**Background**

A state mapping agency surveys river banks, road cuttings and forest edges from the air. Its regional crews need a four-rotor survey drone (a quadcopter) that carries a lidar scanner. They reach most sites by van and finish on foot. The agency buys by tender and expects its own workshops to keep the aircraft flying.

**Goals**

- Fly for 22 minutes with the scanner.
- Carry other payloads up to 3.18 kg, and hold them at 2 g.
- Weigh no more than 11 kg at take-off with the scanner.
- Pack the main body into a case 600 × 600 × 450 mm inside. Parts that come off may travel separately.
- Be made ready, scanner included, by one person without tools in five minutes.
- Sense obstacles all round, measure height over ground and fix position to centimetres.
- Let a workshop change a blade, the landing gear or a motor with ordinary hand tools.

**Constraints**

- The scanner weighs 1.70 kg, is about 100 mm across and draws 16 W. It has three M3 threads in line on top, 20 mm apart. It needs 200 mm of clear height above the ground.
- The supply is 22.8 V nominal, to suit the agency's chargers.
- The aircraft lands on rough ground. One side may take the full weight.
- It must get home through light rain.
- Volume is 100 a year. This is a premium product: flight time and reliability come before price, but the tender still compares prices.
- The maker is a small drone builder with a light machine shop. It does not lay up or cut carbon laminate, and any mould must be small and simple. Assembly is by hand.

---

## What 22 minutes and 11 kg ask of the rotors

I budget 9.73 kg: aircraft 5.44, battery 2.59, scanner 1.70. Each rotor then hovers at 24 N. With the largest payload I allow 11.5 kg, or 28 N per rotor.

The battery is a six-cell pack, 22.8 V and 25 Ah. A 470 mm propeller should hover the aircraft on about 60 A, so 22 minutes takes 60 × 22/60 = 22 Ah. Hover power rises as the propeller shrinks. A 380 mm propeller would draw 60 × 470/380 = 74 A and need 27 Ah, more than the pack holds.

| Per motor | Needed | Available |
|---|---|---|
| Hover with scanner | 0.55 N m at 4,800 rpm | 0.92 N m continuous |
| Full thrust, 48 N | 1.1 N m at 6,800 rpm | 1.27 N m for three minutes |

The drive is direct. Full thrust is 4 × 48 = 192 N against 113 N of weight at the largest payload. The peak current of 4 × 62 = 248 A sets the 250 A battery plug and 6 AWG leads.

Rotor centres lie 445.5 mm from the middle, which leaves 630 − 470 = 160 mm between neighbouring discs.

## Getting 1.36 m into a 600 mm case

Across opposite discs the aircraft measures 2 × (445.5 + 235) = 1,361 mm.

| Choice | Taken | Rejected, and why |
|---|---|---|
| Arms | Fold sideways 135°, each along one side of the hub | Folding down: the tips hang 326 mm below the arms, so the body is 594 mm tall and fits the case only on its side, with 6 mm to spare |
| Arm leads | Unbroken through the hinge | Plug-off arms: 20 contacts opened on every trip, 12 of them carrying up to 62 A |
| Legs | Come off at a hand-turned collar | Fixed legs: 612 mm over the feet |
| Payload | Dovetail slide with a lever | Screws: they need a tool at every change |

All four arms are alike and fold like a pinwheel. An arm stops at 120° until the one ahead of it has moved out of its way. With the blades laid back, the body is about 540 mm square and 380 mm tall.

## A hinge that behaves like a solid joint

I design for 50 N of thrust, 264 mm beyond the joint: 13.2 N m. A 4 mm pin stands on one side of the arm and a toggle latch on the other. Disc springs, four sets of three, pull the latch with 825 N. The flanges are relieved 0.3 mm on the latch's half, so they meet between pin and latch with 825 × 39.9/19.5 = 1,688 N. This bears about 13 mm above or below the axis and keeps the joint shut to 21.9 N m. The motors' peak torque gives 48 × 1.27/1.1 = 55 N of thrust, or 14.6 N m at the joint. Sets of two would pull with 550 N and hold just that, with nothing left for wear, and about 0.04 mm of wear in the latch costs a tenth of the pull. Wear goes unseen between services. Sets of three can lose a third of their pull, about 0.13 mm of wear, before the joint opens at 55 N, and the latch has a nut to reset it. They take 2 mm more of the lever's fork, and the lever needs about 30 N where sets of two would need 20.

The arms are carbon tube, 25 × 23 mm. The stub is loaded most at the hub clamp: 50 N × 342 mm / 435 mm³ = 39 MPa, before allowing for its 2 mm peg hole.

Three 12 AWG leads and a lamp pair lie in a loose spiral inside each arm. It holds about 80 mm of slack, and I estimate that a fold draws up to 46 mm. An elastic cord pulls the leads back as the arm opens.

## Hub, legs and payload slide

Two 1.9 mm aluminium plates, 32 mm apart, clamp the arm stubs and hold the speed controllers and power board between them. Wings on both plates carry the legs, and four posts tie them together over each leg.

With all the weight on one side, shared by its two feet, a leg sees 113 N × sin 22.2° × 0.415 m = 17.7 N m at its socket, or 41 MPa in the tube. Two uneven keys let each leg in one way only.

The battery slides into a cage under the hub. Below that is the payload slide. Its lever turns a shaft against a sprung button, which seats the dovetail with about 240 N. The largest payload at 2 g pulls 62 N.

## Sensors above the rotors

The tower holds the autopilot and radio. The autopilot (75 g) floats on four gel mounts of 0.7 N/mm: √(2,800/0.075)/2π = 31 Hz, well under the rotors' 80 to 113 Hz. Eight range modules stand at 45° in a ring above the discs. The satellite receiver and its compass sit on a mast, 250 mm above the main battery leads. A laser altimeter looks down from the battery tray.

## Materials and processes at 100 a year

| Pieces | Material | Process, and what it asks |
|---|---|---|
| Hub plates, avionics tray (1.9 mm); motor plates, battery tray (2.66 mm) | Aluminium 6061-T6 | Laser cut: flat, no bends |
| Tower and pedestal walls, hub panels (2 mm) | Phenolic laminate | Routed: tabs with relief holes at their roots |
| Hinge sockets, clamps, tees, slide | Aluminium 6061-T6 | Milled: inside corners keep the cutter's radius |
| Leg sleeves, collars, mast foot | Aluminium 6061-T6 | Turned |
| Wing posts | Aluminium 7075-T6 | Turned |
| Latch pivots, lock shaft | Steel 42CrMo4 | Turned, then milled |
| Pods, lamp noses, sensor ring, fan hood | ASA | Printed: no tooling |
| Feet | Foam | Moulded in a split mould with a core pin |

I buy the carbon tubes cut and drilled, along with balanced motors, matched blades, electronics and fasteners. The load-carrying plates are metal because the shop cannot cut carbon laminate.

## Assembly and service

1. Build up the bottom plate, join every lead in the hub, then close it with the top plate.
2. Stack the avionics, tower, sensor ring and mast.
3. Wind each arm's leads round their cord, thread the arm over them, and fit pin and latch.
4. Fit pods, motors, legs and battery cage, slide the scanner on, and fit the propellers last.

Four long bolts release a motor on its plate, and its plugs come out through a slot in the tube. Each plug is locked and insulated by a glued shrink sleeve.

## Check against the brief

| Target | Verdict |
|---|---|
| 22 minutes | To be tested; 22 to 23 Ah of 25 in still air |
| 3.18 kg at 2 g | To be tested; the dovetail's flanks carry load and preload together, 62 + 240 = 302 N. Against an upward jolt the slide's preload is nearly four times the load, but only about twice at the worst tolerances |
| 11 kg | Met: 9.73 kg budget. As built it may reach 10.0 kg, which costs some 3 A in hover |
| Case | Met: about 540 × 540 × 380 mm, legs and scanner off |
| Five minutes, no tools | No tools needed; the time is to be tested |
| Obstacles, height, position | All fitted; coverage and accuracy to be tested |
| Hand tools | Blades met: two hub screws, then a pin and its nut. Legs met: a collar turned by hand. Motors missed: new shrink sleeves need hot air; clip-on insulating shells must replace them, once their grip and their fit in the tube are tested |
| Scanner mounting and supply | Met: three screws on the 20 mm pitch, and a 10 A outlet for 16 W |
| 200 mm under the scanner | Met: 222 mm |
| 22.8 V | Met: six high-voltage lithium cells, 6 × 3.8 = 22.8 V |
| Full weight on one side | To be tested; the hub's thin wings are loaded harder than the leg tubes, which see 41 MPa, and the wings' stress has to be worked out first |
| Light rain | To be tested; the tower's joints are sealed and its fan is hooded, but the hub's sides are open, so the power board needs a waterproof coating, which isn't specified yet |
| Price | Not costed; parts and hours must be priced before the tender |

I accept none of these weak spots:

- The arm latch has no second catch. It relies on going past centre, so the crew must check all four. An arm that folds in flight brings the aircraft down, so each lever needs a sprung second catch, freed by thumb; its place, its spring and its hold have to be worked out.
- Nothing locks a folded arm; only a spring washer's drag holds it, with about 0.25 N m. With the body on edge, motor and blades alone pull with 0.235 kg × 9.81 × 0.264 m = 0.61 N m, so the arm can swing out. A strap round the folded arms must hold them.
- The motor supply has no fuse, so that none can stop a motor in flight. A short there is limited only by the pack. It could start a fire, so the pack needs a main fuse that carries 248 A for three minutes and opens on a short; its rating has to be worked out.

The model that follows has no insulating shells, waterproof coating, second catches, arm strap or main fuse yet. It can't be released until all five are in.

design.py (build123d, millimetres) builds the pieces and their assembly, and ends with product, the parts list, where each made piece names the folder of its shop programs. Its other words: bodies: what moves as one, the first standing still; joins: how the copies of a body hold; joints: a tree, each at 0 in the pose drawn; flexible: thin and springy; stops: copies that meet at the end of a range; followers: pushed along until they touch; springs: their two ends; cables: drawn only; order: each copy with the way it comes from, and how far; show: about six seconds of the product at work; carries: the load of its use; yearly: how many are made in a year; spec: the ratings, loads, sizes and flows of such a product; drives: what moves each axis; tools: tool points with their payload; balances: it walks, flies, swims or balances. Part 1 of 4:

FILE: design.py
"""Folding survey quadcopter with a lidar scanner. The nose points to -y."""

from collections import defaultdict
from functools import cache
from math import asin, atan2, cos, degrees, hypot, radians, sin, tan

from build123d import *


# ---------------------------------------------------------------- stock and screws
# Screws are A2-70, pivots class 12.9; each has a nylon-insert nut or, in a tapped hole, medium threadlocker
PLATE = 2
TUBE, TUBE_BORE, TUBE_SEAT = 25, 23, 25.1  # carbon tube comes ground, cut and drilled from a tube maker
PEG, PEG_L, PEG_HOLE, PEG_FROM_END = 2, 4, 2.05, 3  # a dowel in each fitting clocks its tube within 0.12 degrees
PRESS = 0.02  # the hole that grips a dowel is reamed this much under
DISC = (3.2, 8, 0.5)  # bore, outside and thickness of a disc spring, which is 0.7 high when free
BARREL = 29  # outside of every fitting that takes a tube
PITCH = {2.5: 0.45, 3: 0.5, 4: 0.7, 5: 0.8, 6: 0.75}
CLEAR = {2.5: 2.7, 3: 3.2}
TAB, TAB_L, TAB_SLOT, TAB_RELIEF = 12, 1.8, (13.6, 2.2), 2.4
SPOT, COUNTERSINK, NUT_SPOT = 6.35, 6.72, 8.5  # seats of M3 heads, and of a nut with room for its socket
PIN_D, PIN_HOLE, PIN_THREAD, TUBE_SCREW_HOLE, WASHER_T = 4, 4.03, 7, 3.4, 0.5  # pivots are shoulder screws
LUG_HALF, LUG_REACH, LUG_SCREW = 4.5, 21, 17.5  # clamp lug beside a slit
SLIT, SAW_D, SAW_OFFSET = 1, 32, 27.5
BLEND_LONG, BLEND, BLEND_SMALL = 6.5, 3.3, 1.7  # inside corners that the cutters leave

# ---------------------------------------------------------------- hub
ARM_Z, HUB_GAP = 463, 32
HUB_T = 1.9
FLOOR_Z, ROOF_Z = ARM_Z - HUB_GAP / 2, ARM_Z + HUB_GAP / 2  # inner faces of the two plates
BELLY_Z, DECK_Z = FLOOR_Z - HUB_T, ROOF_Z + HUB_T  # their outer faces
HUB_X, HUB_Y, PANEL_Y = 90, 92, 89
TOP_WING = [(HUB_X, 42), (123, 29), (148, 10)]
BOTTOM_WING = [(HUB_X, 66), (130, 21)]  # its wide root
WING_BOLTS, WING_SPACER = [(94, 19), (123, 16)], 6.35
SPACER_FOOT, SPACER_PILOT = (9, 1), (5, 1.5)  # diameter and length
TIE_HOLE, TIE_DROP, WING_HOLE = (145, 5), 25, (112, 20)
EDGE_SLOT, EDGE_SLOT_X, EDGE_SLOT_PITCH = (20, 2.2), 86.5, 50
LIP_X, LIP_Y = 46, -114
PANEL_TAB_X, ARM_NOTCH, ARM_NOTCH_X = 58, 28, 79  # the tabs stand clear of the lip's root
DECK_WINDOW, DECK_WINDOW_Y, WINDOW_ROUND = (48, 56), 33, 6  # cooling air and leads
GROMMET_T, GROMMET_LIP = 0.8, 2
ARM_ANGLES = (-45, 45, 135, 225)  # front right, rear right, rear left, front left
CLAMP_W, CLAMP_T, CLAMP_BOLT, CLAMP_GAP = 37, 6, 15.5, 0.4
HUB_CLAMPS, STUB_FROM, SADDLE_THREAD = (76, 100), 70, 7.7
BOARD, BOARD_T, BOARD_ROUND, BOARD_HOLE, BOARD_POST = 78, 2, 3, 34, 8
BATTERY_PADS, BATTERY_PITCH, ESC_PADS, ESC_PITCH = (0, 22), 14, (-17.5, -33), 7.2  # pads and sockets on the board
TERMINAL, TERMINAL_PIN, TERMINAL_HOLE, BATTERY_LEAD = (10, 10, 12.5), 6, 6.2, 8.5  # for 6 AWG leads
BOOT_ROOM, BOOT_WALL, PIN_PAD = (10.05, 14, 12.5), 1.5, (28, 16, 4)  # a boot over each terminal and its pad, and foam over their pins
SHRINK_T, SHRINK_LAP, SHRINK_GLUE = 0.7, 3, 0.02  # heat-shrink sleeves: wall, lap onto the lead, glue line
PAYLOAD_PADS, LAMP_PORT, AUTOPILOT_PORT = (0, -33), (21, -32), (20, -22)
RADIO_PORT, FAN_PORT, RING_PORT = (-20, 9), (-20, 19), (-20, -20)
ESC, ESC_AT, ESC_SCREW = (70, 34, 11), 64, 27
XT60, XT60_SCREW, XT60_Z = (16, 8.4), 10.5, 1.5  # each panel socket stands above the arms' axis
MAIN_SOCKET, MAIN_FLANGE, MAIN_SCREW, MAIN_Z = (38, 19), (53, 19, 4), 23, 3
MAIN_BODY, MAIN_DEPTH, MAIN_PLUG_L, MAIN_BOW = 6, 16, 20, 2  # depth of body and of posts; the leads to the board rise in a bow
BRACKET_W, BRACKET_T, BRACKET_SCREW, BRACKET_THREAD = 66, 6, 29, 7.5
RANGEFINDER, RANGEFINDER_AT, RANGEFINDER_SCREW = (30, 16, 12), (0, 66), 11

# ---------------------------------------------------------------- arm hinge: x along the arm, from the parting face
HINGE_R, FOLD, FOLD_ALONE = 182, 135, 120  # an arm goes home once the one ahead of it is out of the way
INNER_L, OUTER_L, FLANGE, SHOULDER, WIRE_BORE, WIRE_LEAD_IN = 56, 48, 9, 6, 21, 0.8
PIN_Y, KNUCKLE_R, KNUCKLE_ROUND, KNUCKLE_HALF, KNUCKLE_L = -19.5, 4.5, 4, 8, 20
THRUST_WASHER, EAR_TOP, HINGE_PIN_L = 0.8, 12.7, 25
FACE_RELIEF = 0.3  # the flanges meet only on the pin's half, so that the latch draws the pin tight too
HINGE_BUSH = (17.5, 5.5)  # bore and length of the lining
INNER_SCREWS, OUTER_SCREWS = (-49, -29), (20, 40)
INNER_SLIT_END, OUTER_SLIT_END = -27, 17
LINK_HALF, LINK_R, LINK_L, LINK_THREAD, FORK_HALF, FORK_TOP = 5, 4.3, 16, 10, 5.2, 10
CATCH_REACH, SEAT_R, SEAT_DEPTH = 25.5, 8, 0.6
CAM_R, CAM_THROW, PAST_CENTRE = 5, 2, 8
ANCHOR, FORK_REACH = (FLANGE / 2, 20.4), 24.5
PIVOT_D, PIVOT_HOLE, PIVOT_HEAD, PIVOT_FLAT, PIVOT_NECK = 6, 6.03, (7.5, 3), 2.5, (2.2, 1.1)
LATCH_DISCS, LATCH_SPRING_L = (4, 3), 6.35  # four sets of three, 6.8 long when free, pull with 825 N; a quarter turn of the nut is 225 N
LATCH_STUD_L, LATCH_STUD_OUT = 25, 14.5  # its length, and its tip from the pivot
PIVOT = (-FLANGE + SEAT_DEPTH - CAM_R - CAM_THROW, 22)
LEVER_L, LEVER_OPEN, FORK_ROOT = 48, 95, -15.5
LINK_OPEN, LINK_SWING = 75, 118  # clear of the catch; lever against the arm

# ---------------------------------------------------------------- pod: x along the arm, from the motor's axis
ROTOR_R = 445.5
POD_FROM, POD_TO, POD_W, LID_W = -30.5, 42.5, 43, 41
POD_BOTTOM, POD_SEAM, POD_NUTS, POD_TOP = -21, -7, 18.5, 19
POD_SLEEVE, LIMITER, LIMITER_FLANGE = 6, 4.5, (7, 0.5)  # the bolts clamp through these, and not through the plastic
POD_CLAMPS, POD_RIB, POD_PLAY = (-23.5, 33), 1.6, 0.2
MOTOR_PLATE_T = 2.66
LEAD_SLOT, LEAD_SLOT_X, LEAD_SLEEVE_Z = (36, 16), 9, (-14, -8)  # the motor's bullets come out through this lined slot
NOSE_L, NOSE_RIM, NOSE_TIP, NOSE_BOSS, NOSE_SPIGOT, LAMP_D, POD_GROOVE = 13, 1.2, 25, 2, 6, 12, 7

# ---------------------------------------------------------------- an arm's leads: x along the arm, from the hub's middle; angles about it, 90 is up
PHASE_LEAD, MOTOR_LEAD, LAMP_LEAD, CORD = 4.2, 3, 2, 2.5  # 12 AWG silicone, the motor's own tails, the lamp's pair, the elastic cord
PHASE_ANGLES, LAMP_ANGLE, BUNDLE_R, LAMP_R = (210, 90, 330), 30, 2.4, 3.5  # where each lies in the bundle
FUNNEL_MOUTH, FUNNEL_FLANGE, FUNNEL_SEAT, FUNNEL_L = 19, 1.5, 8, 26  # the lead clamp in each stub
NECK_BORE, NECK_DROP, NECK_L, NECK_LIP = 9.1, 1, 5, (0.8, 1.6)  # its cradle, which lies below the axis so that the tie bites the leads
TIE_BORE, TIE_W, TIE_HEAD = 10.6, 2.5, (3.6, 5, 4.7)
SLACK_TIE, SPIRAL_FROM, SPIRAL_R, SPIRAL_PITCH, SPIRAL_TURNS = 241, 244, 9, 40, 3.5  # 80 mm of slack
CORD_EYE, CORD_HOLE, CORD_R = (7, 3, 8), 3, 7.2  # on the lamp nose
BULLET_D, BULLET_PIN, SOCKET_L, PLUG_BODY, BULLET_X, BULLET_R = 5, (4, 10), 14, 8, -3, 4.4  # they meet 3 inboard of the motor's axis

# ---------------------------------------------------------------- motor 4215, 465 rpm/V, bought balanced: z down from the mounting face
MOTOR_D, MOTOR_H, MOTOR_PCD = 48.2, 36, 25
BASE_D, BASE_FACE, BASE_CONE, BASE_T, BASE_THREAD = 46, 36, 4, 8, 6
VENTS, VENT_R, VENT_W, VENT_ARC = 6, 19, 4.6, 26
STATOR_D, STATOR_BORE, STATOR_TOP, STACK, SLOTS, POLES = 42, 17, 12, 15, 24, 22
AIR_GAP, RING_BORE, RING_FROM, RING_TO, RING_GROOVES = 0.3, 45.8, 8.7, 29, 5
SHAFT_D, SHAFT_WAY, TUBE_END = 5, 11, 28
BELL_FLOOR, BELL_SPIGOT, BELL_FACE = 31, 1.7, 27
SHAFT_SEAT, SHAFT_PILOT, SHAFT_END = 6, 3, 2

# ---------------------------------------------------------------- propeller 470 x 160: z from the blades' middle
PROP_D, PROP_PITCH, BLADE_PIVOT = 470, 160, 21
ROOT_R, ROOT_T, ROOT_L, BLADE_EDGE = 8, 4, 12, 0.8
BLADE_PIN_L, BLADE_PIN_HOLE = 10, 4.1
BLADE_BUSH = 6  # a 20 g blade pulls 1250 N at the motor's peak: 52 MPa on the bush, 100 MPa at the edge of an eye that bears 500
HUB_SEAT, HUB_FOOT, HUB_ARM_T, HUB_BOSS, BOSS_ROUND, HUB_SCREW, CAP_T = 10.5, -1, 3, (22, 23.4), 4, 8, 2.66
PARKED_HEADING, PARKED_LAG = 70, 88  # hub from its arm, and blades from the hub, for transport
# radius, leading edge, trailing edge, thickness, share of the full pitch angle
BLADE_ROWS = [(43, 10, -11, 4.1, 0.4), (56, 15, -21, 4.2, 0.86), (74, 18, -27, 4, 1), (100, 18, -26, 3.6, 1), (130, 17, -23, 3.1, 1),
              (160, 15, -19, 2.7, 1), (190, 12, -15, 2.2, 1), (214, 8, -11, 1.8, 1), (227, 3, -9, 1.4, 1), (PROP_D / 2, -4, -8, 1, 1)]
ROTOR_POSE = [(38, -6, 6), (-30, 0, 0), (71, 0, 0), (-53, 0, 0)]  # hub's heading, then each blade's lag
ROTOR_HAND = (1, -1, 1, -1)  # 1 turns anticlockwise from above

# ---------------------------------------------------------------- leg: z up the leg from the skid's axis, x outward
TRACK, SPLAY = 564, 22.2
FOOT_D, FOOT_L, FOOT_RIBS, SKID_L = 48, 85, 5, 414
TEE_TOP, TEE_HALF, TEE_SHOULDER, TEE_SCREWS = 40, 28, 15, (26, 34.5)
SKID_PIN, SKID_PIN_L, SKID_PIN_HOLE = 3, 28, 3.05  # across tee and skid
LOWER_FROM, LOWER_SEAT, LEG_JOINT, UPPER_SEAT, SOCKET_FROM, SOCKET_SEAT = 310, 358, 364, 373, 415, 445
INSERT_D, INSERT_BORE, INSERT_L, INSERT_FLANGE = 22.8, 14, 31, (24.8, 1)
LEG_SCREWS = (11, 25)  # from a tube's end: across the leg, then fore and aft
LOWER_SCREWS, UPPER_SCREWS = [LOWER_SEAT - s for s in LEG_SCREWS], [UPPER_SEAT + s for s in LEG_SCREWS]
SPIGOT_D, SPIGOT_L, SPIGOT_BORE = 22, 7, 18
UNION_D, UNION_PITCH, UNION_L, UNION_FLANGE, UNION_FLANGE_T = 35, 1, 6, 33, 4.5
COLLAR_D, COLLAR_LIP, COLLAR_BORE, COLLAR_RELIEF, COLLAR_RELIEF_D = 41, 2.5, 29.3, 3.15, 35.4
KEY_R, KEY_D, KEY_L, KEY_IN, KEY_HOLE, KEY_ANGLES = 13.6, 3, 8, 3.5, 5, (45, 200)  # uneven, so that a leg goes in one way only
SOCKET_SCREWS, SOCKET_LUG, SOCKET_SLIT_END = (3.5, 10.5), 14, 11
SOCKET_PAD = [(-22.5, 23.5), (16.5, 20)]
ANTENNA_CLAMPS, ANTENNA_PLATE = (225, LOWER_FROM - 3.2), (219, 344)
ANTENNA, ANTENNA_FOOT, ANTENNA_SCREW, ANTENNA_AXIS = (223, 335), 330, 9, 8
MMCX, MMCX_PIN = (3.6, 6), (2.4, 3)  # the lead's plug, pulled before the leg comes off

# ---------------------------------------------------------------- tower, pedestal, ring and mast
TOWER_W, TOWER_L = 75, 180
TOWER_POST, TOWER_TAB_X, TOWER_TAB_Y = (31.5, 78), 16, 70
TRAY_POST, SHELF_T, LID_POST = 27, 1.9, 73  # the avionics tray is aluminium, and lies between the posts
TOWER_H = TRAY_POST + SHELF_T + LID_POST
LID_Z = DECK_Z + TOWER_H
UPPER_GAP, LEAD_WINDOW, GASKET = 5, (40, 21), (52, 33, 7)  # the foam ring round the leads is squeezed to 5
UPPER_Z = LID_Z + PLATE + UPPER_GAP
HDMI, HDMI_SCREW, HDMI_Z = (13, 8), 11.5, (41, 65)
AUTOPILOT, AUTOPILOT_Y, AUTOPILOT_SCREW = (45, 95, 16), -5, (19, 41)
ISOLATOR, ISOLATOR_THREAD = (9, 12), 5  # the autopilot floats on four at about 31 Hz, under the rotors' 80 to 113
RADIO, RADIO_Y, RADIO_SCREW = (30, 78, 15), 36, (11, 32)
TRAY_WAIST, TRAY_WAY = 24, (7, 60)  # half the tray's width beside the leads, and where their ways begin and end
FAN, FAN_T, FAN_SCREW, FAN_Z, FOIL = 40, 10, 16, 64, 0.3
HOOD_W, HOOD_H, HOOD_OUT, HOOD_WALL, HOOD_SCREW = 46, 64, 16, 1.6, 28
MAST_Y, PEDESTAL_W, PEDESTAL_L, PEDESTAL_H, PEDESTAL_POST = -38, 54, 74, 37, (21, 20)
SPLITTER_SCREW, SPLITTER_Z = 18.5, 16
RING_Z = UPPER_Z + PLATE + PEDESTAL_H + PLATE
RING_R, RING_INNER, RING_OUTER, RING_FEET, RING_FOOT = 60, 36, 49, 6, (35.5, 14.7)
MODULE, MODULE_L, MODULES, FRAME_WALL, MODULE_PLAY = 29, 22, 8, 2, 0.25
SNAP_R, SNAP_NUB, SNAP_BITE = 47.8, 1.2, 0.4
FINGER_ROOT, FINGER_W, FINGER_T, FINGER_SLIT = 40, 6, 1.2, 1  # 1.2 % strain and 5 N as a module goes in
RING_EYE, RING_EYE_OUT, RING_EYE_TILT = (8, 4), 9, 20
MODULE_Z = RING_FEET + FRAME_WALL + MODULE_PLAY + MODULE / 2
RING_LEAD, RING_BOARD_SCREW, RING_PLUG = (-19, 0), 19, ((-3, 15), (-30, -23))
SEAL, SEAL_ROUND, SEAL_LIP, SEAL_PITCH, BUS_LEAD, THIN_LEAD = (8, 16), 2.5, (1.4, 1), 5, 3, 1.6  # a grommet and its three leads
RING_PORTS, RING_PORT_R, RING_PORT_Z = (-135, -100, -60, -20, 20, 60, 100, 135), 19.5, 9.6
MAST, MAST_BORE, MAST_L = 15, 12, 83
MAST_FOOT, MAST_FOOT_H, MAST_WAIST, MAST_SCREW, MAST_THREAD = 26, 37, 19, 10.2, 6.8
SEAT_D, SEAT_FROM, SEAT_TO, PUCK_D = 24, 64, 86, 67

# ---------------------------------------------------------------- battery cage
BATTERY, CAGE_H, POST_D, PAD = (91, 207, 63), 70, 5.5, 2
TRAY_T = 2.66
TRAY_TOP = BELLY_Z - CAGE_H
TRAY_Z = TRAY_TOP - TRAY_T
FRONT_POST, SIDE_POST = (25, -109), (51, 70)
POST_SLEEVE, POST_SLEEVE_L, POST_NUT = 7, 67.5, 4  # the sleeve cushions the battery's nose
BATTERY_Y = FRONT_POST[1] + POST_SLEEVE / 2 + BATTERY[1] / 2
ROOF_PAD, ROOF_PADS = (36, 24, 5.5), (-62, 62)  # squeezed to 5 by the battery
PULL_TAB, PULL_TAB_Z, BATTERY_LEAD_Z = (25, 18, 1.5), 20, -18.5  # from the battery's middle
TRAY_END, STRAP_Y, STRAP_W, STRAP_T = 102, 87, 20, 1.5

# ---------------------------------------------------------------- payload mount and scanner
DOVETAIL, DOVETAIL_NECK, DOVETAIL_PLAY = 60, 8, 0.05
DOVETAIL_CUTTER, FLARE, FLARE_L, END_BEVEL = 16, 15, 4.5, 1  # each groove's mouth is 1.2 wider a side
RAIL_W, RAIL_H, RAIL_Y, RAIL_GROOVE, RAIL_SCREWS = 46, 12, (-62, 46), 6.1, (18, (-34, 36))
RAIL_Z = TRAY_Z - RAIL_H
LOCK_D, LOCK_Y, LOCK_Z, LOCK_FLAT, LOCK_FLAT_L, LOCK_SWING = 5, -47, 6.8, 0.5, 26, 55  # above the rail's underside
LOCK_BORE, LOCK_HUB, LOCK_T, LOCK_L, LOCK_TAB, CROSS_PIN = 5.03, 9.4, 4, 24, 5, 2
LOCK_RING, LOCK_GAP = 1.5, 1.15  # a squeezed O-ring keeps the open lever where it is put
LOCK_DETENT, LOCK_DETENT_L = 0.2, 10
LOCK_DISCS, LOCK_SPRING_L = (14, 1), 8.3  # 9.8 long when free; with the dovetail seated the shaft squeezes them 1.4: 240 N, and 17 N for each 0.1 of error
BUTTON_HEAD, BUTTON_L, BUTTON_RISE, BUTTON_POCKET, BUTTON_NUT, BUTTON_WELL = 2, 16, 0.6, 8.5, -8, 9.5  # the nut sets the button's rise
CLIP, CLIP_GROOVE = (4, 9, 0.7), 0.75
ADAPTER_W, ADAPTER_Y, ADAPTER_H, ADAPTER_GAP = 35, (-55, 38), 11, 0.2
ADAPTER_HOLE, ADAPTER_HOLE_AT = (2.5, 5), (-13, -7)  # in its nose
ADAPTER_NECK = DOVETAIL_NECK - ADAPTER_GAP / tan(radians(DOVETAIL))
SHOE_TOP = RAIL_Z - ADAPTER_H
SHOE_H, SHOE_GROOVE, SHOE_END, SHOE_SCREWS, SHOE_SINK = 17, 7, 30, (-30, -10, 10), 3.2
JAW_L, JAW_X, JAW_HOLE, STUD_Z, STUD_L, STUD_IN = 24, 11.9, 5.2, -10.5, 30, 10
JAW_HEEL, JAW_LAND, JAW_CROWN = JAW_X + 0.3, 3, 0.4  # the flank lands before the heel; the nut bears on a narrow land
PLUNGER_Y, PLUNGER_Z, PLUNGER_HOLE, PLUNGER_TRAVEL, STOP_D, STOP_DEPTH = 22, -4.3, 10, 4, 3, 6
KNOB_D, KNOB_T, KNOB_STEM, KNOB_STEM_L, KNOB_FLUTES = 29.5, 12, 15, 13.5, 6
SCANNER_Z, SCANNER_D, SCANNER_FACE, SCANNER_BASE, SCANNER_END = 274, 100, -100, -50, 55

UP = (Align.CENTER, Align.CENTER, Align.MIN)
DOWN = (Align.CENTER, Align.CENTER, Align.MAX)
FROM_AXIS = (Align.MIN, Align.CENTER)


# ================================================================ features that many pieces share
def pair(x, y=0):
    return [(-x, y), (x, y)]


def four(x, y):
    return pair(x, -y) + pair(x, y)


def polar(r, angle):
    return r * cos(radians(angle)), r * sin(radians(angle))


def turned(point, angle):
    p = Vector(*point).rotate(Axis.Z, angle)
    return p.X, p.Y


def facing(point, way):
    """A place whose z points the given way."""
    return Location(Plane(origin=point, z_dir=way))


def drill(places, d, depth):
    """Holes that run down each place's z."""
    with Locations(*places):
        Cylinder(d / 2, depth, align=DOWN, mode=Mode.SUBTRACT)


def tap(places, d, depth):
    """Blind threads, with the core hole that runs on under them."""
    drill(places, d, depth)
    drill(places, d - PITCH[d], depth + 2 * PITCH[d])


def punch(points, d):
    with Locations(*points):
        Circle(d / 2, mode=Mode.SUBTRACT)


def window(points, size, radius):
    with Locations(*points):
        RectangleRounded(*size, radius, mode=Mode.SUBTRACT)


def tab_slots(points, rotation=0):
    with Locations(*points):
        SlotOverall(*TAB_SLOT, rotation=rotation, mode=Mode.SUBTRACT)


def wall(width, height, tabs):
    """A wall that stands on y = 0 between two plates, with a tab into each."""
    with Locations((0, height / 2)):
        Rectangle(width, height)
    with Locations(*[(x, height / 2) for x in tabs]):
        Rectangle(TAB, height + 2 * TAB_L)
    punch([(x + side * (TAB + TAB_RELIEF) / 2, y) for x in tabs for side in (-1, 1) for y in (0, height)], TAB_RELIEF)


def spun(points):
    """The half section of a round piece, as (radius, z)."""
    with BuildSketch(Plane.XZ) as section:
        with BuildLine():
            Polyline(*points, close=True)
        make_face()
    return section.sketch


def barrel_section(ribs=(), blend=BLEND_LONG, gap=0):
    """A fitting's barrel with ribs (reach, half width) along x; gap splits the rib into two prongs."""
    with BuildSketch() as section:
        for reach, half in ribs:
            with Locations((reach / 2, 0)):
                Rectangle(abs(reach), 2 * half)
        if gap:
            Rectangle(4 * BARREL, 2 * gap, mode=Mode.SUBTRACT)
        Circle(BARREL / 2)
        for level, radius in {**{half: blend for _, half in ribs}, **({gap: BLEND_SMALL} if gap else {})}.items():
            fillet([v for v in section.vertices() if abs(abs(v.Y) - level) < 1e-4 and abs(Vector(v).length - BARREL / 2) < 1e-4], radius)
    return section.sketch


def clamp_screw_holes(places):
    """Each place is a head's seat on a clamp lug: spot face, clearance to the slit, thread beyond it."""
    with Locations(*places):
        Cylinder(SPOT / 2, BARREL / 2, align=UP, mode=Mode.SUBTRACT)
    drill(places, CLEAR[3], LUG_HALF)
    drill(places, 3, BARREL / 2)


def clamp_bolt_holes(places):
    """Each place is a head's seat on a clamp lug: spot faces for the head and for the nut, and clearance between them."""
    with Locations(*places):
        Cylinder(SPOT / 2, BARREL / 2, align=UP, mode=Mode.SUBTRACT)
    drill(places, CLEAR[3], 2 * LUG_HALF)
    drill([place * Pos(0, 0, -2 * LUG_HALF) for place in places], NUT_SPOT, BARREL / 2)


def tube(length, outside=TUBE, bore=TUBE_BORE):
    Cylinder(outside / 2, length, align=UP)
    Cylinder(bore / 2, length, align=UP, mode=Mode.SUBTRACT)


def peg_notch(end, peg):
    """A notch on a tube's +x side, from its end to just past a peg."""
    with BuildSketch(Plane.YZ) as notch:
        with Locations((0, end)):
            SlotCenterToCenter(2 * abs(end - peg) + 0.4, PEG_HOLE, rotation=90)
    extrude(notch.sketch, TUBE, mode=Mode.SUBTRACT)


def radial(levels, start, radius):
    """Four places round a tube: two across the leg at the first level, two fore and aft at the second."""
    return [facing((*polar(radius, a), levels[a // 90 % 2] - start), (*polar(1, a), 0)) for a in range(0, 360, 90)]


def dovetail(neck_z, height, neck=DOVETAIL_NECK + DOVETAIL_PLAY):
    """Section of a dovetail that widens from neck_z over the given height, up or down."""
    wide = neck + abs(height) / tan(radians(DOVETAIL))
    with BuildSketch(Plane.XZ) as section:
        with BuildLine():
            Polyline((-neck, neck_z), (neck, neck_z), (wide, neck_z + height), (-wide, neck_z + height), close=True)
        make_face()
    return section.sketch


def flank_centre(height):
    """How far from a groove's middle the dovetail cutter runs."""
    return DOVETAIL_NECK + DOVETAIL_PLAY + abs(height) / tan(radians(DOVETAIL)) - DOVETAIL_CUTTER / 2


def flares(height, mouth):
    """Where each flank of a groove turns outward to its mouth; a place's -y is the way out."""
    way = 1 if mouth > 0 else -1
    return [Pos(side * flank_centre(height), mouth - way * FLARE_L, 0) * Rot(0, 0, 90 + way * (90 - side * FLARE)) for side in (-1, 1)]


def bevel_end(y, z):
    with Locations(Pos(0, y, z) * Rot(45, 0, 0)):
        Box(2 * RAIL_W, hypot(END_BEVEL, END_BEVEL), hypot(END_BEVEL, END_BEVEL), mode=Mode.SUBTRACT)


def dovetail_groove(height, mouth):
    """A groove along y from z = 0, with a lead-in at the end where its dovetail enters."""
    extrude(dovetail(0, height), 100, both=True, mode=Mode.SUBTRACT)
    for place in flares(height, mouth):
        extrude(place * dovetail(0, height, DOVETAIL_NECK + DOVETAIL_PLAY - flank_centre(height)), 3 * FLARE_L, dir=(place * Pos(0, -1, 0)).position - place.position, mode=Mode.SUBTRACT)
    bevel_end(mouth, 0)


def slab(x, y, z, mode=Mode.ADD):
    """A block between two values on each axis."""
    with Locations((sum(x) / 2, sum(y) / 2, sum(z) / 2)):
        Box(abs(x[1] - x[0]), abs(y[1] - y[0]), abs(z[1] - z[0]), mode=mode)


# ================================================================ hub
CLAMP_BOLTS = [turned((r, side * CLAMP_BOLT), a) for a in ARM_ANGLES for r in HUB_CLAMPS for side in (-1, 1)]
LEG_BOLTS = [p for bolt in WING_BOLTS for p in four(*bolt)]
CAGE_POSTS = pair(*FRONT_POST) + four(*SIDE_POST)
BOARD_POSTS = four(BOARD_HOLE, BOARD_HOLE)
ESC_SCREWS = [turned(p, a + 45) for a in ARM_ANGLES for p in pair(ESC_SCREW, -ESC_AT)]
RANGEFINDER_SCREWS = [(RANGEFINDER_AT[0] + x, RANGEFINDER_AT[1]) for x, _ in pair(RANGEFINDER_SCREW)]
SIDE_WALL_X = TOWER_W / 2 - PLATE / 2
DECK_WINDOWS = [(0, -DECK_WINDOW_Y), (0, DECK_WINDOW_Y)]
MIDDLE_POSTS = pair(TOWER_POST[0])
BRACKET_SCREWS = pair(BRACKET_SCREW, PANEL_Y - PLATE / 2 - BRACKET_T / 2)
BRACKET_ENDS = [facing((x, y, -BRACKET_T / 2), (0, way, 0)) for y, way in ((0, -1), (HUB_GAP, 1)) for x, _ in pair(BRACKET_SCREW)]
MAIN_AT = (0, HUB_GAP / 2 + MAIN_Z)
MAIN_SCREWS = pair(MAIN_SCREW, MAIN_AT[1])
CLAMP_TOPS = [Pos(0, y, HUB_GAP / 2) for y in (-CLAMP_BOLT, CLAMP_BOLT)]
CLAMP_FEET = [facing((0, y, CLAMP_GAP / 2), (0, 0, -1)) for y in (-CLAMP_BOLT, CLAMP_BOLT)]
CLAMP_PEG = Pos(0, 0, HUB_GAP / 2)


def hub_outline(wing, lip=False):
    """The square hub with a wing over each leg."""
    with BuildSketch() as outline:
        side = [(HUB_X, HUB_Y), *wing, *[(x, -y) for x, y in reversed(wing)], (HUB_X, -HUB_Y)]
        front = [(LIP_X, -HUB_Y), (LIP_X, LIP_Y), (-LIP_X, LIP_Y), (-LIP_X, -HUB_Y)] if lip else []
        with BuildLine():
            Polyline(*side, *front, *[(-x, y) for x, y in reversed(side)], close=True)
        make_face()
        fillet(outline.vertices(), 2.5)
    return outline.sketch


@cache
def make_top_plate():
    with BuildPart() as plate:
        with BuildSketch():
            add(hub_outline(TOP_WING))
            punch(CLAMP_BOLTS + LEG_BOLTS + four(*TOWER_POST) + MIDDLE_POSTS + BRACKET_SCREWS, CLEAR[3])
            punch(four(*TIE_HOLE) + four(*WING_HOLE), CLEAR[3])
            with GridLocations(2 * EDGE_SLOT_X, EDGE_SLOT_PITCH, 2, 3):
                SlotOverall(*EDGE_SLOT, rotation=90, mode=Mode.SUBTRACT)
            tab_slots(four(PANEL_TAB_X, PANEL_Y) + four(TOWER_TAB_X, PANEL_Y))
            tab_slots(four(SIDE_WALL_X, TOWER_TAB_Y / 2), 90)
            window(DECK_WINDOWS, DECK_WINDOW, WINDOW_ROUND)
        extrude(amount=HUB_T)
    return plate.part


@cache
def make_bottom_plate():
    with BuildPart() as plate:
        with BuildSketch():
            add(hub_outline(BOTTOM_WING, lip=True))
            punch(CLAMP_BOLTS + CAGE_POSTS + BOARD_POSTS + ESC_SCREWS + BRACKET_SCREWS, CLEAR[3])
            punch(LEG_BOLTS, SPACER_PILOT[0] + 0.1)
            tab_slots(four(PANEL_TAB_X, PANEL_Y))
            window(pair(14), (18, 50), 6)  # air outlet
        extrude(amount=HUB_T)
    return plate.part


def hub_panel(socket, z):
    """A panel across the hub, notched for two arms, with a window for a power socket in the middle."""
    with BuildSketch() as panel:
        wall(2 * HUB_X - 4, HUB_GAP, (-PANEL_TAB_X, PANEL_TAB_X))
        with Locations(*pair(ARM_NOTCH_X + HUB_X / 2, HUB_GAP / 2)):
            SlotCenterToCenter(HUB_X, ARM_NOTCH, mode=Mode.SUBTRACT)
        window([(0, HUB_GAP / 2 + z)], (socket[0] + 0.4, socket[1] + 0.4), 1.2)
    return panel.sketch


@cache
def make_nose_panel():
    with BuildPart() as panel:
        with BuildSketch():
            add(hub_panel(XT60, XT60_Z))
            punch(pair(XT60_SCREW, HUB_GAP / 2 + XT60_Z), CLEAR[2.5])
        extrude(amount=PLATE)
    return panel.part


@cache
def make_tail_panel():
    """Only a cover: the battery socket's flange passes through it."""
    with BuildPart() as panel:
        extrude(hub_panel(MAIN_FLANGE, MAIN_Z), PLATE)
    return panel.part


@cache
def make_socket_bracket():
    """Screwed between the hub plates behind the tail panel, it takes the push and pull on the battery socket; y is up and z outward."""
    with BuildPart() as bracket:
        with BuildSketch():
            with Locations((0, HUB_GAP / 2)):
                RectangleRounded(BRACKET_W, HUB_GAP, 0.5)
            window([MAIN_AT], [size + 1 for size in MAIN_SOCKET], 2.5)
            punch(MAIN_SCREWS, 3)
        extrude(amount=-BRACKET_T)
        tap(BRACKET_ENDS, 3, BRACKET_THREAD)
    return bracket.part


@cache
def make_pin_pad():
    """Sticks under the power board and buries the pins of the two battery terminals."""
    with BuildPart() as pad:
        with BuildSketch():
            RectangleRounded(*PIN_PAD[:2], 3)
        extrude(amount=PIN_PAD[2])
    return pad.part


def clamp_section():
    """One half of a clamp for 25 mm tube, which lies along x."""
    with BuildSketch(Plane.YZ) as section:
        with Locations((0, CLAMP_GAP / 2)):
            Rectangle(CLAMP_W, (HUB_GAP - CLAMP_GAP) / 2, align=(Align.CENTER, Align.MIN))
        fillet(section.vertices(), 0.5)
        Circle(TUBE / 2, mode=Mode.SUBTRACT)
    return section.sketch


@cache
def make_tube_clamp():
    with BuildPart() as clamp:
        extrude(clamp_section(), CLAMP_T / 2, both=True)
        drill(CLAMP_TOPS, CLEAR[3], HUB_GAP)
        drill([CLAMP_PEG], PEG - PRESS, HUB_GAP / 2)
    return clamp.part


@cache
def make_tube_saddle():
    """The hub's lower halves are tapped from both sides, so that no nut hangs over the battery."""
    with BuildPart() as saddle:
        extrude(clamp_section(), CLAMP_T / 2, both=True)
        tap(CLAMP_TOPS + CLAMP_FEET, 3, SADDLE_THREAD)
    return saddle.part


def wing_spacer_section():
    bore, waist, foot, pilot = CLEAR[3] / 2, WING_SPACER / 2, SPACER_FOOT[0] / 2, SPACER_PILOT[0] / 2
    neck = SPACER_FOOT[1] + foot - waist
    return [(bore, -SPACER_PILOT[1]), (pilot - 0.3, -SPACER_PILOT[1]), (pilot, 0.3 - SPACER_PILOT[1]), (pilot, 0), (foot, 0), (foot, SPACER_FOOT[1]), (waist, neck),
            (waist, HUB_GAP - neck), (foot, HUB_GAP - SPACER_FOOT[1]), (foot, HUB_GAP), (bore, HUB_GAP)]


@cache
def make_wing_spacer():
    """Carries a leg's landing moment into the top plate. Its feet press the plates with 45 MPa and tip at 11 N m; its pilot stands it in the bottom plate."""
    with BuildPart() as spacer:
        revolve(spun(wing_spacer_section()))
    return spacer.part


STUB_L = HINGE_R - SHOULDER - STUB_FROM


@cache
def make_stub_tube():
    """+x is its underside. The outer hub clamp's peg sets its roll and its reach."""
    with BuildPart() as stub:
        tube(STUB_L)
        drill([facing((-TUBE / 2, 0, HUB_CLAMPS[1] - STUB_FROM), (-1, 0, 0))], PEG_HOLE, TUBE / 2)
        peg_notch(STUB_L, STUB_L - PEG_FROM_END)
    return stub.part


@cache
def make_lead_clamp():
    """Gathers an arm's leads in the stub's mouth. A tie binds them into its cradle, and its flange takes the pull of a fold; +x is its underside."""
    seat, flange, neck = TUBE_BORE / 2 - 0.15, TUBE / 2 - 0.1, TIE_BORE / 2
    with BuildPart() as clamp:
        revolve(spun([(FUNNEL_MOUTH / 2, -FUNNEL_FLANGE), (flange, -FUNNEL_FLANGE), (flange, 0), (seat, 0), (seat, FUNNEL_SEAT),
                      (neck + NECK_DROP + NECK_LIP[0], FUNNEL_L), (NECK_BORE / 2, FUNNEL_L)]))
        fillet(clamp.edges().group_by(Axis.Z)[0].sort_by(SortBy.RADIUS)[0], 1)
        for z, radius, length in ((FUNNEL_L, neck, NECK_L), (FUNNEL_L + NECK_L, neck + NECK_LIP[0], NECK_LIP[1])):
            with BuildSketch(Plane.XY.offset(z)):
                with Locations((NECK_DROP, 0)):
                    Circle(radius)
                with Locations((NECK_BORE / 4, 0)):
                    Rectangle(TUBE, TUBE, align=FROM_AXIS, mode=Mode.INTERSECT)
                punch([(0, 0)], NECK_BORE)
            extrude(amount=length)
    return clamp.part


@cache
def make_power_board():
    with BuildPart() as board:
        with BuildSketch():
            RectangleRounded(BOARD, BOARD, BOARD_ROUND)
            punch(BOARD_POSTS, CLEAR[3])
            punch(pair(BATTERY_PITCH / 2, BATTERY_PADS[1]), TERMINAL_HOLE)
            punch(pair(ESC_PITCH / 2, PAYLOAD_PADS[1]) + [turned((ESC_PADS[0] + x, y), a + 45) for a in ARM_ANGLES for x, y in pair(ESC_PITCH / 2, ESC_PADS[1])], 3)
        extrude(amount=BOARD_T)
    return board.part


# ================================================================ arm hinge
EAR_FROM = KNUCKLE_HALF + THRUST_WASHER
KNUCKLE_REACH = PIN_Y - KNUCKLE_R
INNER_PEG, OUTER_PEG = (facing((way * (SHOULDER + PEG_FROM_END), 0, -BARREL / 2), (0, 0, -1)) for way in (-1, 1))


def socket_bores(mouth, slit_end, screws):
    """Seat for 25 mm tube, way for the leads, slit and clamp screws; mouth is the x of the open end."""
    way = 1 if mouth > 0 else -1
    at = facing((mouth, 0, 0), (way, 0, 0))
    drill([at], TUBE_SEAT, abs(mouth) - SHOULDER)
    drill([at], WIRE_BORE, abs(mouth))
    with Locations(at):
        Cone(TUBE_SEAT / 2, TUBE_SEAT / 2 + 0.4, 0.4, align=DOWN, mode=Mode.SUBTRACT)
    with Locations(facing((0, 0, 0), (-way, 0, 0))):  # lead-in for the lining
        Cone(WIRE_BORE / 2, WIRE_BORE / 2 + WIRE_LEAD_IN, WIRE_LEAD_IN, align=DOWN, mode=Mode.SUBTRACT)
    with BuildSketch() as slit:
        with Locations(((mouth + slit_end) / 2, -SAW_OFFSET)):
            SlotCenterToCenter(abs(mouth - slit_end), SAW_D)
    extrude(slit.sketch, SLIT / 2, both=True, mode=Mode.SUBTRACT)
    clamp_bolt_holes([Pos(x, -LUG_SCREW, LUG_HALF) for x in screws])


@cache
def make_inner_socket():
    with BuildPart() as socket:
        extrude(Plane.YZ * barrel_section([(-LUG_REACH, LUG_HALF)]), -INNER_L)
        extrude(Plane.YZ * barrel_section([(KNUCKLE_REACH, KNUCKLE_HALF)]), -KNUCKLE_L)
        extrude(Plane.YZ * barrel_section([(CATCH_REACH, FORK_TOP)], gap=FORK_HALF), -FLANGE)
        with BuildSketch() as knuckle:
            with Locations((0, PIN_Y)):
                Rectangle(KNUCKLE_R, 2 * KNUCKLE_R, align=FROM_AXIS)
            fillet(knuckle.vertices().group_by(Axis.X)[-1], KNUCKLE_ROUND)
        extrude(amount=KNUCKLE_HALF, both=True)
        drill([(0, PIN_Y, EAR_TOP)], PIN_HOLE, BARREL)
        with BuildSketch() as seat:  # the hollow that the latch cam lies in
            with Locations((-FLANGE + SEAT_DEPTH - SEAT_R, PIVOT[1])):
                Circle(SEAT_R)
            with Locations((-FLANGE, PIVOT[1])):
                Rectangle(SEAT_R, 2 * SEAT_R, align=FROM_AXIS, mode=Mode.INTERSECT)
        extrude(amount=BARREL / 2, both=True, mode=Mode.SUBTRACT)
        socket_bores(-INNER_L, INNER_SLIT_END, INNER_SCREWS)
        drill([INNER_PEG], PEG - PRESS, PEG_L)
    return socket.part


@cache
def make_outer_socket():
    with BuildPart() as socket:
        extrude(Plane.YZ.offset(FLANGE) * barrel_section([(-LUG_REACH, LUG_HALF)]), OUTER_L - FLANGE)
        extrude(Plane.YZ * barrel_section([(FORK_REACH, FORK_TOP)], gap=FORK_HALF), FLANGE)
        extrude(Plane.YZ * barrel_section([(KNUCKLE_REACH, EAR_TOP)], gap=EAR_FROM), FLANGE)
        with BuildSketch(Plane.XY.offset(EAR_FROM), Plane.XY.offset(-EAR_TOP)) as ears:
            with Locations((0, PIN_Y)):
                Rectangle(2 * KNUCKLE_R, 2 * KNUCKLE_R)
            fillet(ears.vertices().group_by(Axis.X)[0].sort_by(Axis.Y)[0], KNUCKLE_ROUND)
            fillet(ears.vertices().group_by(Axis.X)[0].sort_by(Axis.Y)[-1], 1)
        extrude(amount=EAR_TOP - EAR_FROM)
        drill([(0, PIN_Y, EAR_TOP)], PIN_HOLE, BARREL)
        drill([(*ANCHOR, FORK_TOP)], PIN_HOLE, BARREL)
        socket_bores(OUTER_L, OUTER_SLIT_END, OUTER_SCREWS)
        drill([OUTER_PEG], PEG - PRESS, PEG_L)
        slab((0, FACE_RELIEF), (0, BARREL), (-BARREL, BARREL), Mode.SUBTRACT)
    return socket.part


# The link's 825 N, 39.9 from the pin, press the flanges with 1688 N at 19.5 from it: they stay shut to 21.9 N m, and the motors' peak gives 14.6.
# The greased cam goes 12 degrees past centre; it shuts and opens with about 30 N, and 0.04 of wear costs a tenth of the pull.
LINK_HEADING = degrees(atan2(PIVOT[1] - ANCHOR[1], PIVOT[0] - ANCHOR[0]))
LINK_END = facing((LINK_L, 0, 0), (1, 0, 0))
PIVOT_HALF, PIVOT_SEAT = FORK_TOP + 0.1, facing((PIVOT_FLAT, 0, 0), (1, 0, 0))


@cache
def make_latch_link():
    """Swings on the outer socket's pin; a stud in its end makes it an eye bolt."""
    with BuildPart() as link:
        with BuildSketch():
            Circle(LINK_R)
            Rectangle(LINK_L, 2 * LINK_R, align=FROM_AXIS)
            punch([(0, 0)], PIN_HOLE)
        extrude(amount=LINK_HALF, both=True)
        tap([LINK_END], 3, LINK_THREAD)
    return link.part

def latch_pivot_section():
    r, neck, head, top, end = PIVOT_D / 2 - 0.01, PIVOT_NECK[0] / 2, PIVOT_HEAD[0] / 2, PIVOT_HALF + PIVOT_HEAD[1], -PIVOT_HALF - PIN_THREAD
    return [(0, end), (1.1, end), (1.5, end + 0.4), (1.5, -PIVOT_HALF - PIVOT_NECK[1]), (neck, -PIVOT_HALF - PIVOT_NECK[1]), (neck, -PIVOT_HALF), (r - 0.3, -PIVOT_HALF),
            (r, 0.3 - PIVOT_HALF), (r, PIVOT_HALF), (head, PIVOT_HALF), (head, top - 0.5), (head - 0.5, top), (0, top)]


@cache
def make_latch_pivot():
    """The lever turns on it. The link's stud passes through it, and a lock nut pulls on its flat through the disc springs; a socket reaches that nut once the lever is open."""
    with BuildPart() as pivot:
        revolve(spun(latch_pivot_section()))
        slab((PIVOT_FLAT, PIVOT_D), (-PIVOT_D, PIVOT_D), (-LINK_HALF, LINK_HALF), Mode.SUBTRACT)
        drill([PIVOT_SEAT], CLEAR[3], PIVOT_D)
    return pivot.part


@cache
def make_latch_lever():
    """A forked cam that goes past centre as its paddle comes down on the barrel; the origin is its pivot."""
    rest, cam = BARREL / 2 - PIVOT[1], polar(CAM_THROW, PAST_CENTRE)
    with BuildPart() as lever:
        with BuildSketch() as plan:
            with BuildLine():
                Polyline((cam[0], cam[1] + CAM_R), (-12, cam[1] + CAM_R), (-31, rest + 4.5), (-LEVER_L, rest + 4.5), (-LEVER_L, rest + 1.5), (-36, rest + 1.5),
                         (-33, rest), (-28, rest), (-14, cam[1] - CAM_R), (cam[0], cam[1] - CAM_R))
                ThreePointArc((cam[0], cam[1] - CAM_R), (cam[0] + CAM_R, cam[1]), (cam[0], cam[1] + CAM_R))
            make_face()
            fillet([v for v in plan.vertices() if -LEVER_L < v.X < -1], 3.5)
            fillet(plan.vertices().group_by(Axis.X)[0], 1)
            punch([(0, 0)], PIVOT_HOLE)
        extrude(amount=FORK_TOP, both=True)
        with BuildSketch(Plane.XZ):
            with Locations((FORK_ROOT, 0)):
                Rectangle(LEVER_L, 2 * FORK_HALF, align=FROM_AXIS)
        extrude(amount=BARREL, both=True, mode=Mode.SUBTRACT)
    return lever.part


# ================================================================ arm and pod
ARM_TUBE_FROM = HINGE_R + SHOULDER
ARM_TUBE_L = ROTOR_R + POD_TO - ARM_TUBE_FROM
POD_L, POD_MID = POD_TO - POD_FROM, (POD_TO + POD_FROM) / 2
POD_BOLTS = [(x, side * CLAMP_BOLT) for x in POD_CLAMPS for side in (-1, 1)]
MOTOR_SCREWS = [polar(MOTOR_PCD / 2, a) for a in range(45, 360, 90)]


@cache
def make_arm_tube():
    with BuildPart() as arm:
        tube(ARM_TUBE_L)
        with BuildSketch(Plane.YZ):
            with Locations((0, ROTOR_R + LEAD_SLOT_X - ARM_TUBE_FROM)):
                SlotOverall(*LEAD_SLOT, rotation=90)
        extrude(amount=TUBE, mode=Mode.SUBTRACT)
        peg_notch(0, PEG_FROM_END)
        peg_notch(ARM_TUBE_L, ARM_TUBE_L - POD_TO + POD_CLAMPS[1])
    return arm.part


def pod_room(sleeve):
    """A pocket for each clamp, so that the clamps locate shell and lid; room for the tube and for the sleeves round the bolts."""
    half = CLAMP_T / 2 + POD_PLAY
    for span in (*[(x - half, x + half) for x in POD_CLAMPS], (POD_CLAMPS[0] + half + POD_RIB, POD_CLAMPS[1] - half - POD_RIB)):
        slab(span, (-CLAMP_W / 2 - POD_PLAY, CLAMP_W / 2 + POD_PLAY), (-HUB_GAP / 2, HUB_GAP / 2), Mode.SUBTRACT)
    drill([facing((POD_TO, 0, 0), (1, 0, 0))], TUBE + 3 * POD_PLAY, POD_L)
    drill([(x, y, POD_TOP) for x, y in POD_BOLTS], sleeve + 0.3, POD_TOP - POD_BOTTOM)


@cache
def make_pod():
    with BuildPart() as pod:
        with BuildSketch(Plane.YZ.offset(POD_FROM)) as section:
            with Locations((0, POD_BOTTOM)):
                Rectangle(POD_W, POD_SEAM - POD_BOTTOM, align=(Align.CENTER, Align.MIN))
            chamfer(section.vertices().group_by(Axis.Y)[-1], (POD_W - LID_W) / 2)
            chamfer(section.vertices().group_by(Axis.Y)[0], 0.4)
        extrude(amount=POD_L)
        pod_room(POD_SLEEVE)
        with BuildSketch(Plane.XY.offset(POD_BOTTOM)):
            Circle(MOTOR_PCD / 2 + 4)
            with Locations((LEAD_SLOT_X, 0)):
                SlotOverall(*[size + 1 for size in LEAD_SLOT])
        extrude(amount=-HUB_GAP / 2 - POD_BOTTOM, mode=Mode.SUBTRACT)
    return pod.part


@cache
def make_pod_lid():
    with BuildPart() as lid:
        with BuildSketch(Plane.YZ.offset(POD_FROM)) as section:
            with Locations((0, POD_SEAM)):
                Rectangle(LID_W, POD_TOP - POD_SEAM, align=(Align.CENTER, Align.MIN))
            chamfer(section.vertices().group_by(Axis.Y)[-1], 0.5)
            for y in (-POD_GROOVE, POD_GROOVE):
                Polygon((y - 2, POD_TOP), (y, POD_TOP - 1.6), (y + 2, POD_TOP), align=None, mode=Mode.SUBTRACT)
        extrude(amount=POD_L)
        pod_room(LIMITER)
        drill([(x, y, POD_TOP) for x, y in POD_BOLTS], 8.4, POD_TOP - POD_NUTS + LIMITER_FLANGE[1])
    return lid.part


@cache
def make_lamp_nose():
    """Closes the arm's end, carries the lamp and anchors the elastic cord; z runs outward and -x up. The lid's two grooves run on down its top."""
    slope_l = NOSE_L - NOSE_BOSS
    with BuildPart() as nose:
        with BuildSketch(Plane.XY.offset(NOSE_RIM)) as rim:
            RectangleRounded(2 * POD_TOP, LID_W, 1)
        with BuildSketch(Plane.XY.offset(slope_l)):
            RectangleRounded(NOSE_TIP, NOSE_TIP, NOSE_TIP / 2 - 0.5)
        loft()
        extrude(rim.sketch, -NOSE_RIM)
        with Locations((0, 0, slope_l)):
            Cone(NOSE_TIP / 2 - 0.5, NOSE_TIP / 2 - 1.5, NOSE_BOSS, align=UP)
        for side in (-1, 1):
            start = Vector(-POD_TOP - 0.4, side * POD_GROOVE, 0)
            with Locations(facing(start, Vector(-NOSE_TIP / 2 - 0.8, side * POD_GROOVE / 2, slope_l) - start)):
                Cylinder(2, 2 * NOSE_L, mode=Mode.SUBTRACT)
        Cylinder(TUBE_BORE / 2 - 0.15, NOSE_SPIGOT, align=DOWN)
        chamfer(nose.edges().group_by(Axis.Z)[0], 0.6)
        drill([(0, 0, NOSE_L)], LAMP_D + 0.3, NOSE_L + NOSE_SPIGOT)
        with BuildSketch(Plane.XZ) as eye:
            with Locations((-CORD_R, -NOSE_SPIGOT - CORD_EYE[2] / 2)):
                Rectangle(CORD_EYE[0], CORD_EYE[2])
                Circle(CORD_HOLE / 2, mode=Mode.SUBTRACT)
            fillet(eye.vertices().group_by(Axis.Y)[0], 2.5)
        extrude(amount=CORD_EYE[1] / 2, both=True)
    return nose.part


@cache
def make_motor_plate():
    """Takes thrust and the rotor's gyroscopic moment to the four clamp bolts with about 50 MPa, and draws heat out of the motor's base."""
    with BuildPart() as plate:
        with BuildSketch():
            with Locations((POD_MID, 0)):
                RectangleRounded(POD_L - 2, LID_W, 4)
            punch(POD_BOLTS + MOTOR_SCREWS, CLEAR[3])
            punch([(0, 0)], SHAFT_WAY)
            window([(VENT_R, 0)], (8, 14), 3)  # for the motor's tails, their bush and their plugs
        extrude(amount=MOTOR_PLATE_T)
    return plate.part


# ================================================================ motor: one bought unit; its preloaded bearings are left undrawn
VENT_ANGLES = [k * 360 / VENTS for k in range(VENTS)]


def vents(radius, width, arc, angles=VENT_ANGLES):
    with BuildSketch() as slots:
        for a in angles:
            SlotArc(Edge.make_circle(radius, start_angle=a - arc / 2, end_angle=a + arc / 2), width)
    return slots.sketch


def motor_base_section():
    seat, bore = STATOR_BORE / 2, SHAFT_D / 2 + 0.03
    return [(bore, 0), (BASE_FACE / 2, 0), (BASE_D / 2, -BASE_CONE), (BASE_D / 2, -BASE_T), (seat + 1.5, -BASE_T), (seat + 1.5, -STATOR_TOP),
            (seat, -STATOR_TOP), (seat, -TUBE_END), (bore, -TUBE_END)]


@cache
def make_motor_base():
    with BuildPart() as base:
        revolve(spun(motor_base_section()))
        extrude(vents(VENT_R, VENT_W, VENT_ARC), -BASE_T, mode=Mode.SUBTRACT)
        tap([(x, y, 0) for x, y in MOTOR_SCREWS], 3, BASE_THREAD)
    return base.part


def motor_bell_section():
    spigot, top = RING_BORE / 2 - 0.02, BELL_SPIGOT - RING_TO
    return [(SHAFT_SEAT / 2, -BELL_FLOOR), (spigot - 1.5, -BELL_FLOOR), (spigot - 1.5, top), (spigot - 0.3, top), (spigot, top - 0.3), (spigot, -RING_TO),
            (MOTOR_D / 2 - 0.4, -RING_TO), (MOTOR_D / 2 - 0.4, -BELL_FLOOR - 0.5), (BELL_FACE / 2, -MOTOR_H), (SHAFT_SEAT / 2, -MOTOR_H)]


@cache
def make_motor_bell():
    with BuildPart() as bell:
        revolve(spun(motor_bell_section()))
        extrude(Plane.XY.offset(-BELL_FLOOR) * vents(VENT_R - 2, VENT_W + 2, VENT_ARC), BELL_FLOOR - MOTOR_H, mode=Mode.SUBTRACT)
        drill([(0, y, -BELL_FLOOR) for y in (-HUB_SCREW, HUB_SCREW)], 3, MOTOR_H)
    return bell.part


RING_GROOVE = (0.7, 0.2)
RING_GROOVE_Z = [-RING_TO + 2.5 + 2.4 * k for k in range(RING_GROOVES)]


@cache
def make_flux_ring():
    with BuildPart() as ring:
        with BuildSketch(Plane.XZ):
            with Locations((RING_BORE / 2, -(RING_FROM + RING_TO) / 2)):
                Rectangle((MOTOR_D - RING_BORE) / 2, RING_TO - RING_FROM, align=FROM_AXIS)
            with Locations(*[(MOTOR_D / 2, z) for z in RING_GROOVE_Z]):
                Rectangle(2 * RING_GROOVE[1], RING_GROOVE[0], mode=Mode.SUBTRACT)
        revolve()
    return ring.part


@cache
def make_motor_shaft():
    """Its end centres the propeller's hub."""
    r, seat, pilot, end = SHAFT_D / 2, SHAFT_SEAT / 2, SHAFT_SEAT / 2 - 0.02, -MOTOR_H - SHAFT_PILOT
    with BuildPart() as shaft:
        revolve(spun([(0, SHAFT_END), (r + 1.5, SHAFT_END), (r + 1.5, 0.05), (r, 0.05), (r, -TUBE_END - 0.05), (seat, -TUBE_END - 0.05), (seat, -MOTOR_H),
                      (pilot, -MOTOR_H), (pilot, end + 0.4), (pilot - 0.4, end), (0, end)]))
    return shaft.part


@cache
def make_stator_core():
    with BuildPart() as core:
        with BuildSketch(Plane.XY.offset(-STATOR_TOP)):
            Circle(STATOR_D / 2)
            Circle(STATOR_D / 2 - 1.2, mode=Mode.SUBTRACT)
            with PolarLocations(STATOR_D / 2, SLOTS, start_angle=180 / SLOTS):
                Rectangle(4, 1.2, mode=Mode.SUBTRACT)
            with PolarLocations(STATOR_BORE / 2 + 1, SLOTS):
                Rectangle((STATOR_D - STATOR_BORE) / 2 - 1.6, 1.8, align=FROM_AXIS)
            Circle(STATOR_BORE / 2 + 3)
            Circle(STATOR_BORE / 2, mode=Mode.SUBTRACT)
        extrude(amount=-STACK)
    return core.part


@cache
def make_winding():
    with BuildPart() as winding:
        with Locations((0, 0, -STATOR_TOP - STACK / 2)):
            with PolarLocations(STATOR_BORE / 2 + 7.2, SLOTS):
                Box(7, 4, STACK + 5)
        add(make_stator_core(), mode=Mode.SUBTRACT)
    return winding.part


@cache
def make_magnets():
    with BuildPart() as magnets:
        with BuildSketch(Plane.XY.offset(-STATOR_TOP)):
            Circle(RING_BORE / 2 - 0.3)
            with PolarLocations(RING_BORE / 2 - 1, POLES):
                Rectangle(3, 1.2, mode=Mode.SUBTRACT)
            Circle(STATOR_D / 2 + AIR_GAP, mode=Mode.SUBTRACT)
        extrude(amount=-STACK)
        with BuildSketch(Plane.XY.offset(-STATOR_TOP)):
            Circle(RING_BORE / 2 - 0.02)
            Circle(RING_BORE / 2 - 0.4, mode=Mode.SUBTRACT)
        extrude(amount=-STACK)
    return magnets.part


# ================================================================ propeller
BLADE_ROOM = ROOT_T / 2 + THRUST_WASHER
HUB_SCREWS = [(0, -HUB_SCREW), (0, HUB_SCREW)]
BOSS_CORNER = (BLADE_PIVOT - HUB_BOSS[0] / 2 + BOSS_ROUND, HUB_BOSS[1] / 2 - BOSS_ROUND)  # from a blade's pivot; the root stops on it
BLADE_FOLD = 180 - degrees(asin((ROOT_R + BOSS_ROUND) / hypot(*BOSS_CORNER)) + atan2(BOSS_CORNER[1], BOSS_CORNER[0]))


def hub_plan():
    """Outline of hub and cap: wide round the screws, slim round the pivots."""
    wide = HUB_BOSS[1] / 2 + 0.3
    with BuildSketch() as plan:
        with BuildLine():
            Polyline((0, wide), (HUB_BOSS[0] / 2, wide), (BLADE_PIVOT + 6, 4), (BLADE_PIVOT + 6, -4), (HUB_BOSS[0] / 2, -wide), (0, -wide))
            mirror(about=Plane.YZ)
        make_face()
        fillet([v for v in plan.vertices() if abs(v.X) > 1], 4)
    return plan.sketch


@cache
def make_propeller_hub():
    with BuildPart() as hub:
        extrude(Plane.XY.offset(BLADE_ROOM) * hub_plan(), HUB_ARM_T, dir=(0, 0, 1))
        with BuildSketch(Plane.XY.offset(HUB_FOOT)):
            RectangleRounded(*HUB_BOSS, BOSS_ROUND)
        extrude(amount=HUB_SEAT - HUB_FOOT)
        drill([(0, 0, HUB_SEAT)], SHAFT_SEAT, 2 * HUB_SEAT)  # centres on the motor's shaft
        drill([(x, y, HUB_SEAT) for x, y in HUB_SCREWS], CLEAR[3], 2 * HUB_SEAT)
        drill([(x, y, HUB_SEAT) for x, y in pair(BLADE_PIVOT)], BLADE_PIN_HOLE, 2 * HUB_SEAT)
    return hub.part


@cache
def make_propeller_cap():
    """Ties the two pivots together and floats on them, so that their nuts alone set the blades' friction."""
    with BuildPart() as cap:
        with BuildSketch():
            add(hub_plan())
            punch(pair(BLADE_PIVOT), BLADE_PIN_HOLE)
            with Locations(*[(x, 1.5 * y) for x, y in HUB_SCREWS]):
                SlotCenterToCenter(HUB_SCREW, SPOT, rotation=90, mode=Mode.SUBTRACT)
        extrude(amount=CAP_T, dir=(0, 0, 1))
    return cap.part


def blade_stations():
    """From the root out: x, leading and trailing edge as (y, z), height of both edges, thickness over them."""
    stations = [(ROOT_L, (ROOT_R, 0), (-ROOT_R, 0), ROOT_T, 0)]
    for r, lead, trail, thick, share in BLADE_ROWS:
        angle = share * degrees(atan2(PROP_PITCH, radians(360) * r))
        edge = max(BLADE_EDGE, ROOT_T * (1 - share) * 0.8)
        stations.append((r - BLADE_PIVOT, polar(lead, angle), polar(trail, angle), edge, thick - edge))
    return stations


def blade(hand):
    """A bought carbon blade; the two of a rotor come matched within 0.05 g."""
    shares = ((0.1, 0.66), (0.3, 1), (0.55, 0.84), (0.8, 0.44))  # along the chord, share of the thickness
    with BuildPart() as part:
        for x, lead, trail, edge, crown in blade_stations():
            def side(lift, bulge):
                return [(hand * (lead[0] + (trail[0] - lead[0]) * s), lead[1] + (trail[1] - lead[1]) * s + lift + bulge * t) for s, t in ((0, 0), *shares, (1, 0))]
            upper, lower = side(edge / 2, 0.8 * crown), side(-edge / 2, -0.2 * crown)
            with BuildSketch(Plane.YZ.offset(x)):
                with BuildLine():
                    Spline(*upper)
                    Line(upper[-1], lower[-1])
                    Spline(*reversed(lower))
                    Line(lower[0], upper[0])
                make_face()
        loft()
        with BuildSketch():
            Circle(ROOT_R)
            Rectangle(ROOT_L, 2 * ROOT_R, align=FROM_AXIS)
            punch([(0, 0)], BLADE_BUSH + 0.04)
        extrude(amount=ROOT_T / 2, both=True)
    return part.part


@cache
def make_left_blade():
    return blade(1)


@cache
def make_right_blade():
    return blade(-1)


# ================================================================ legs
LEG = Pos(TRACK / 2, 0, FOOT_D / 2) * Rot(0, -SPLAY, 0)  # the right leg
SOCKET_PLACE = LEG * Pos(0, 0, SOCKET_FROM)
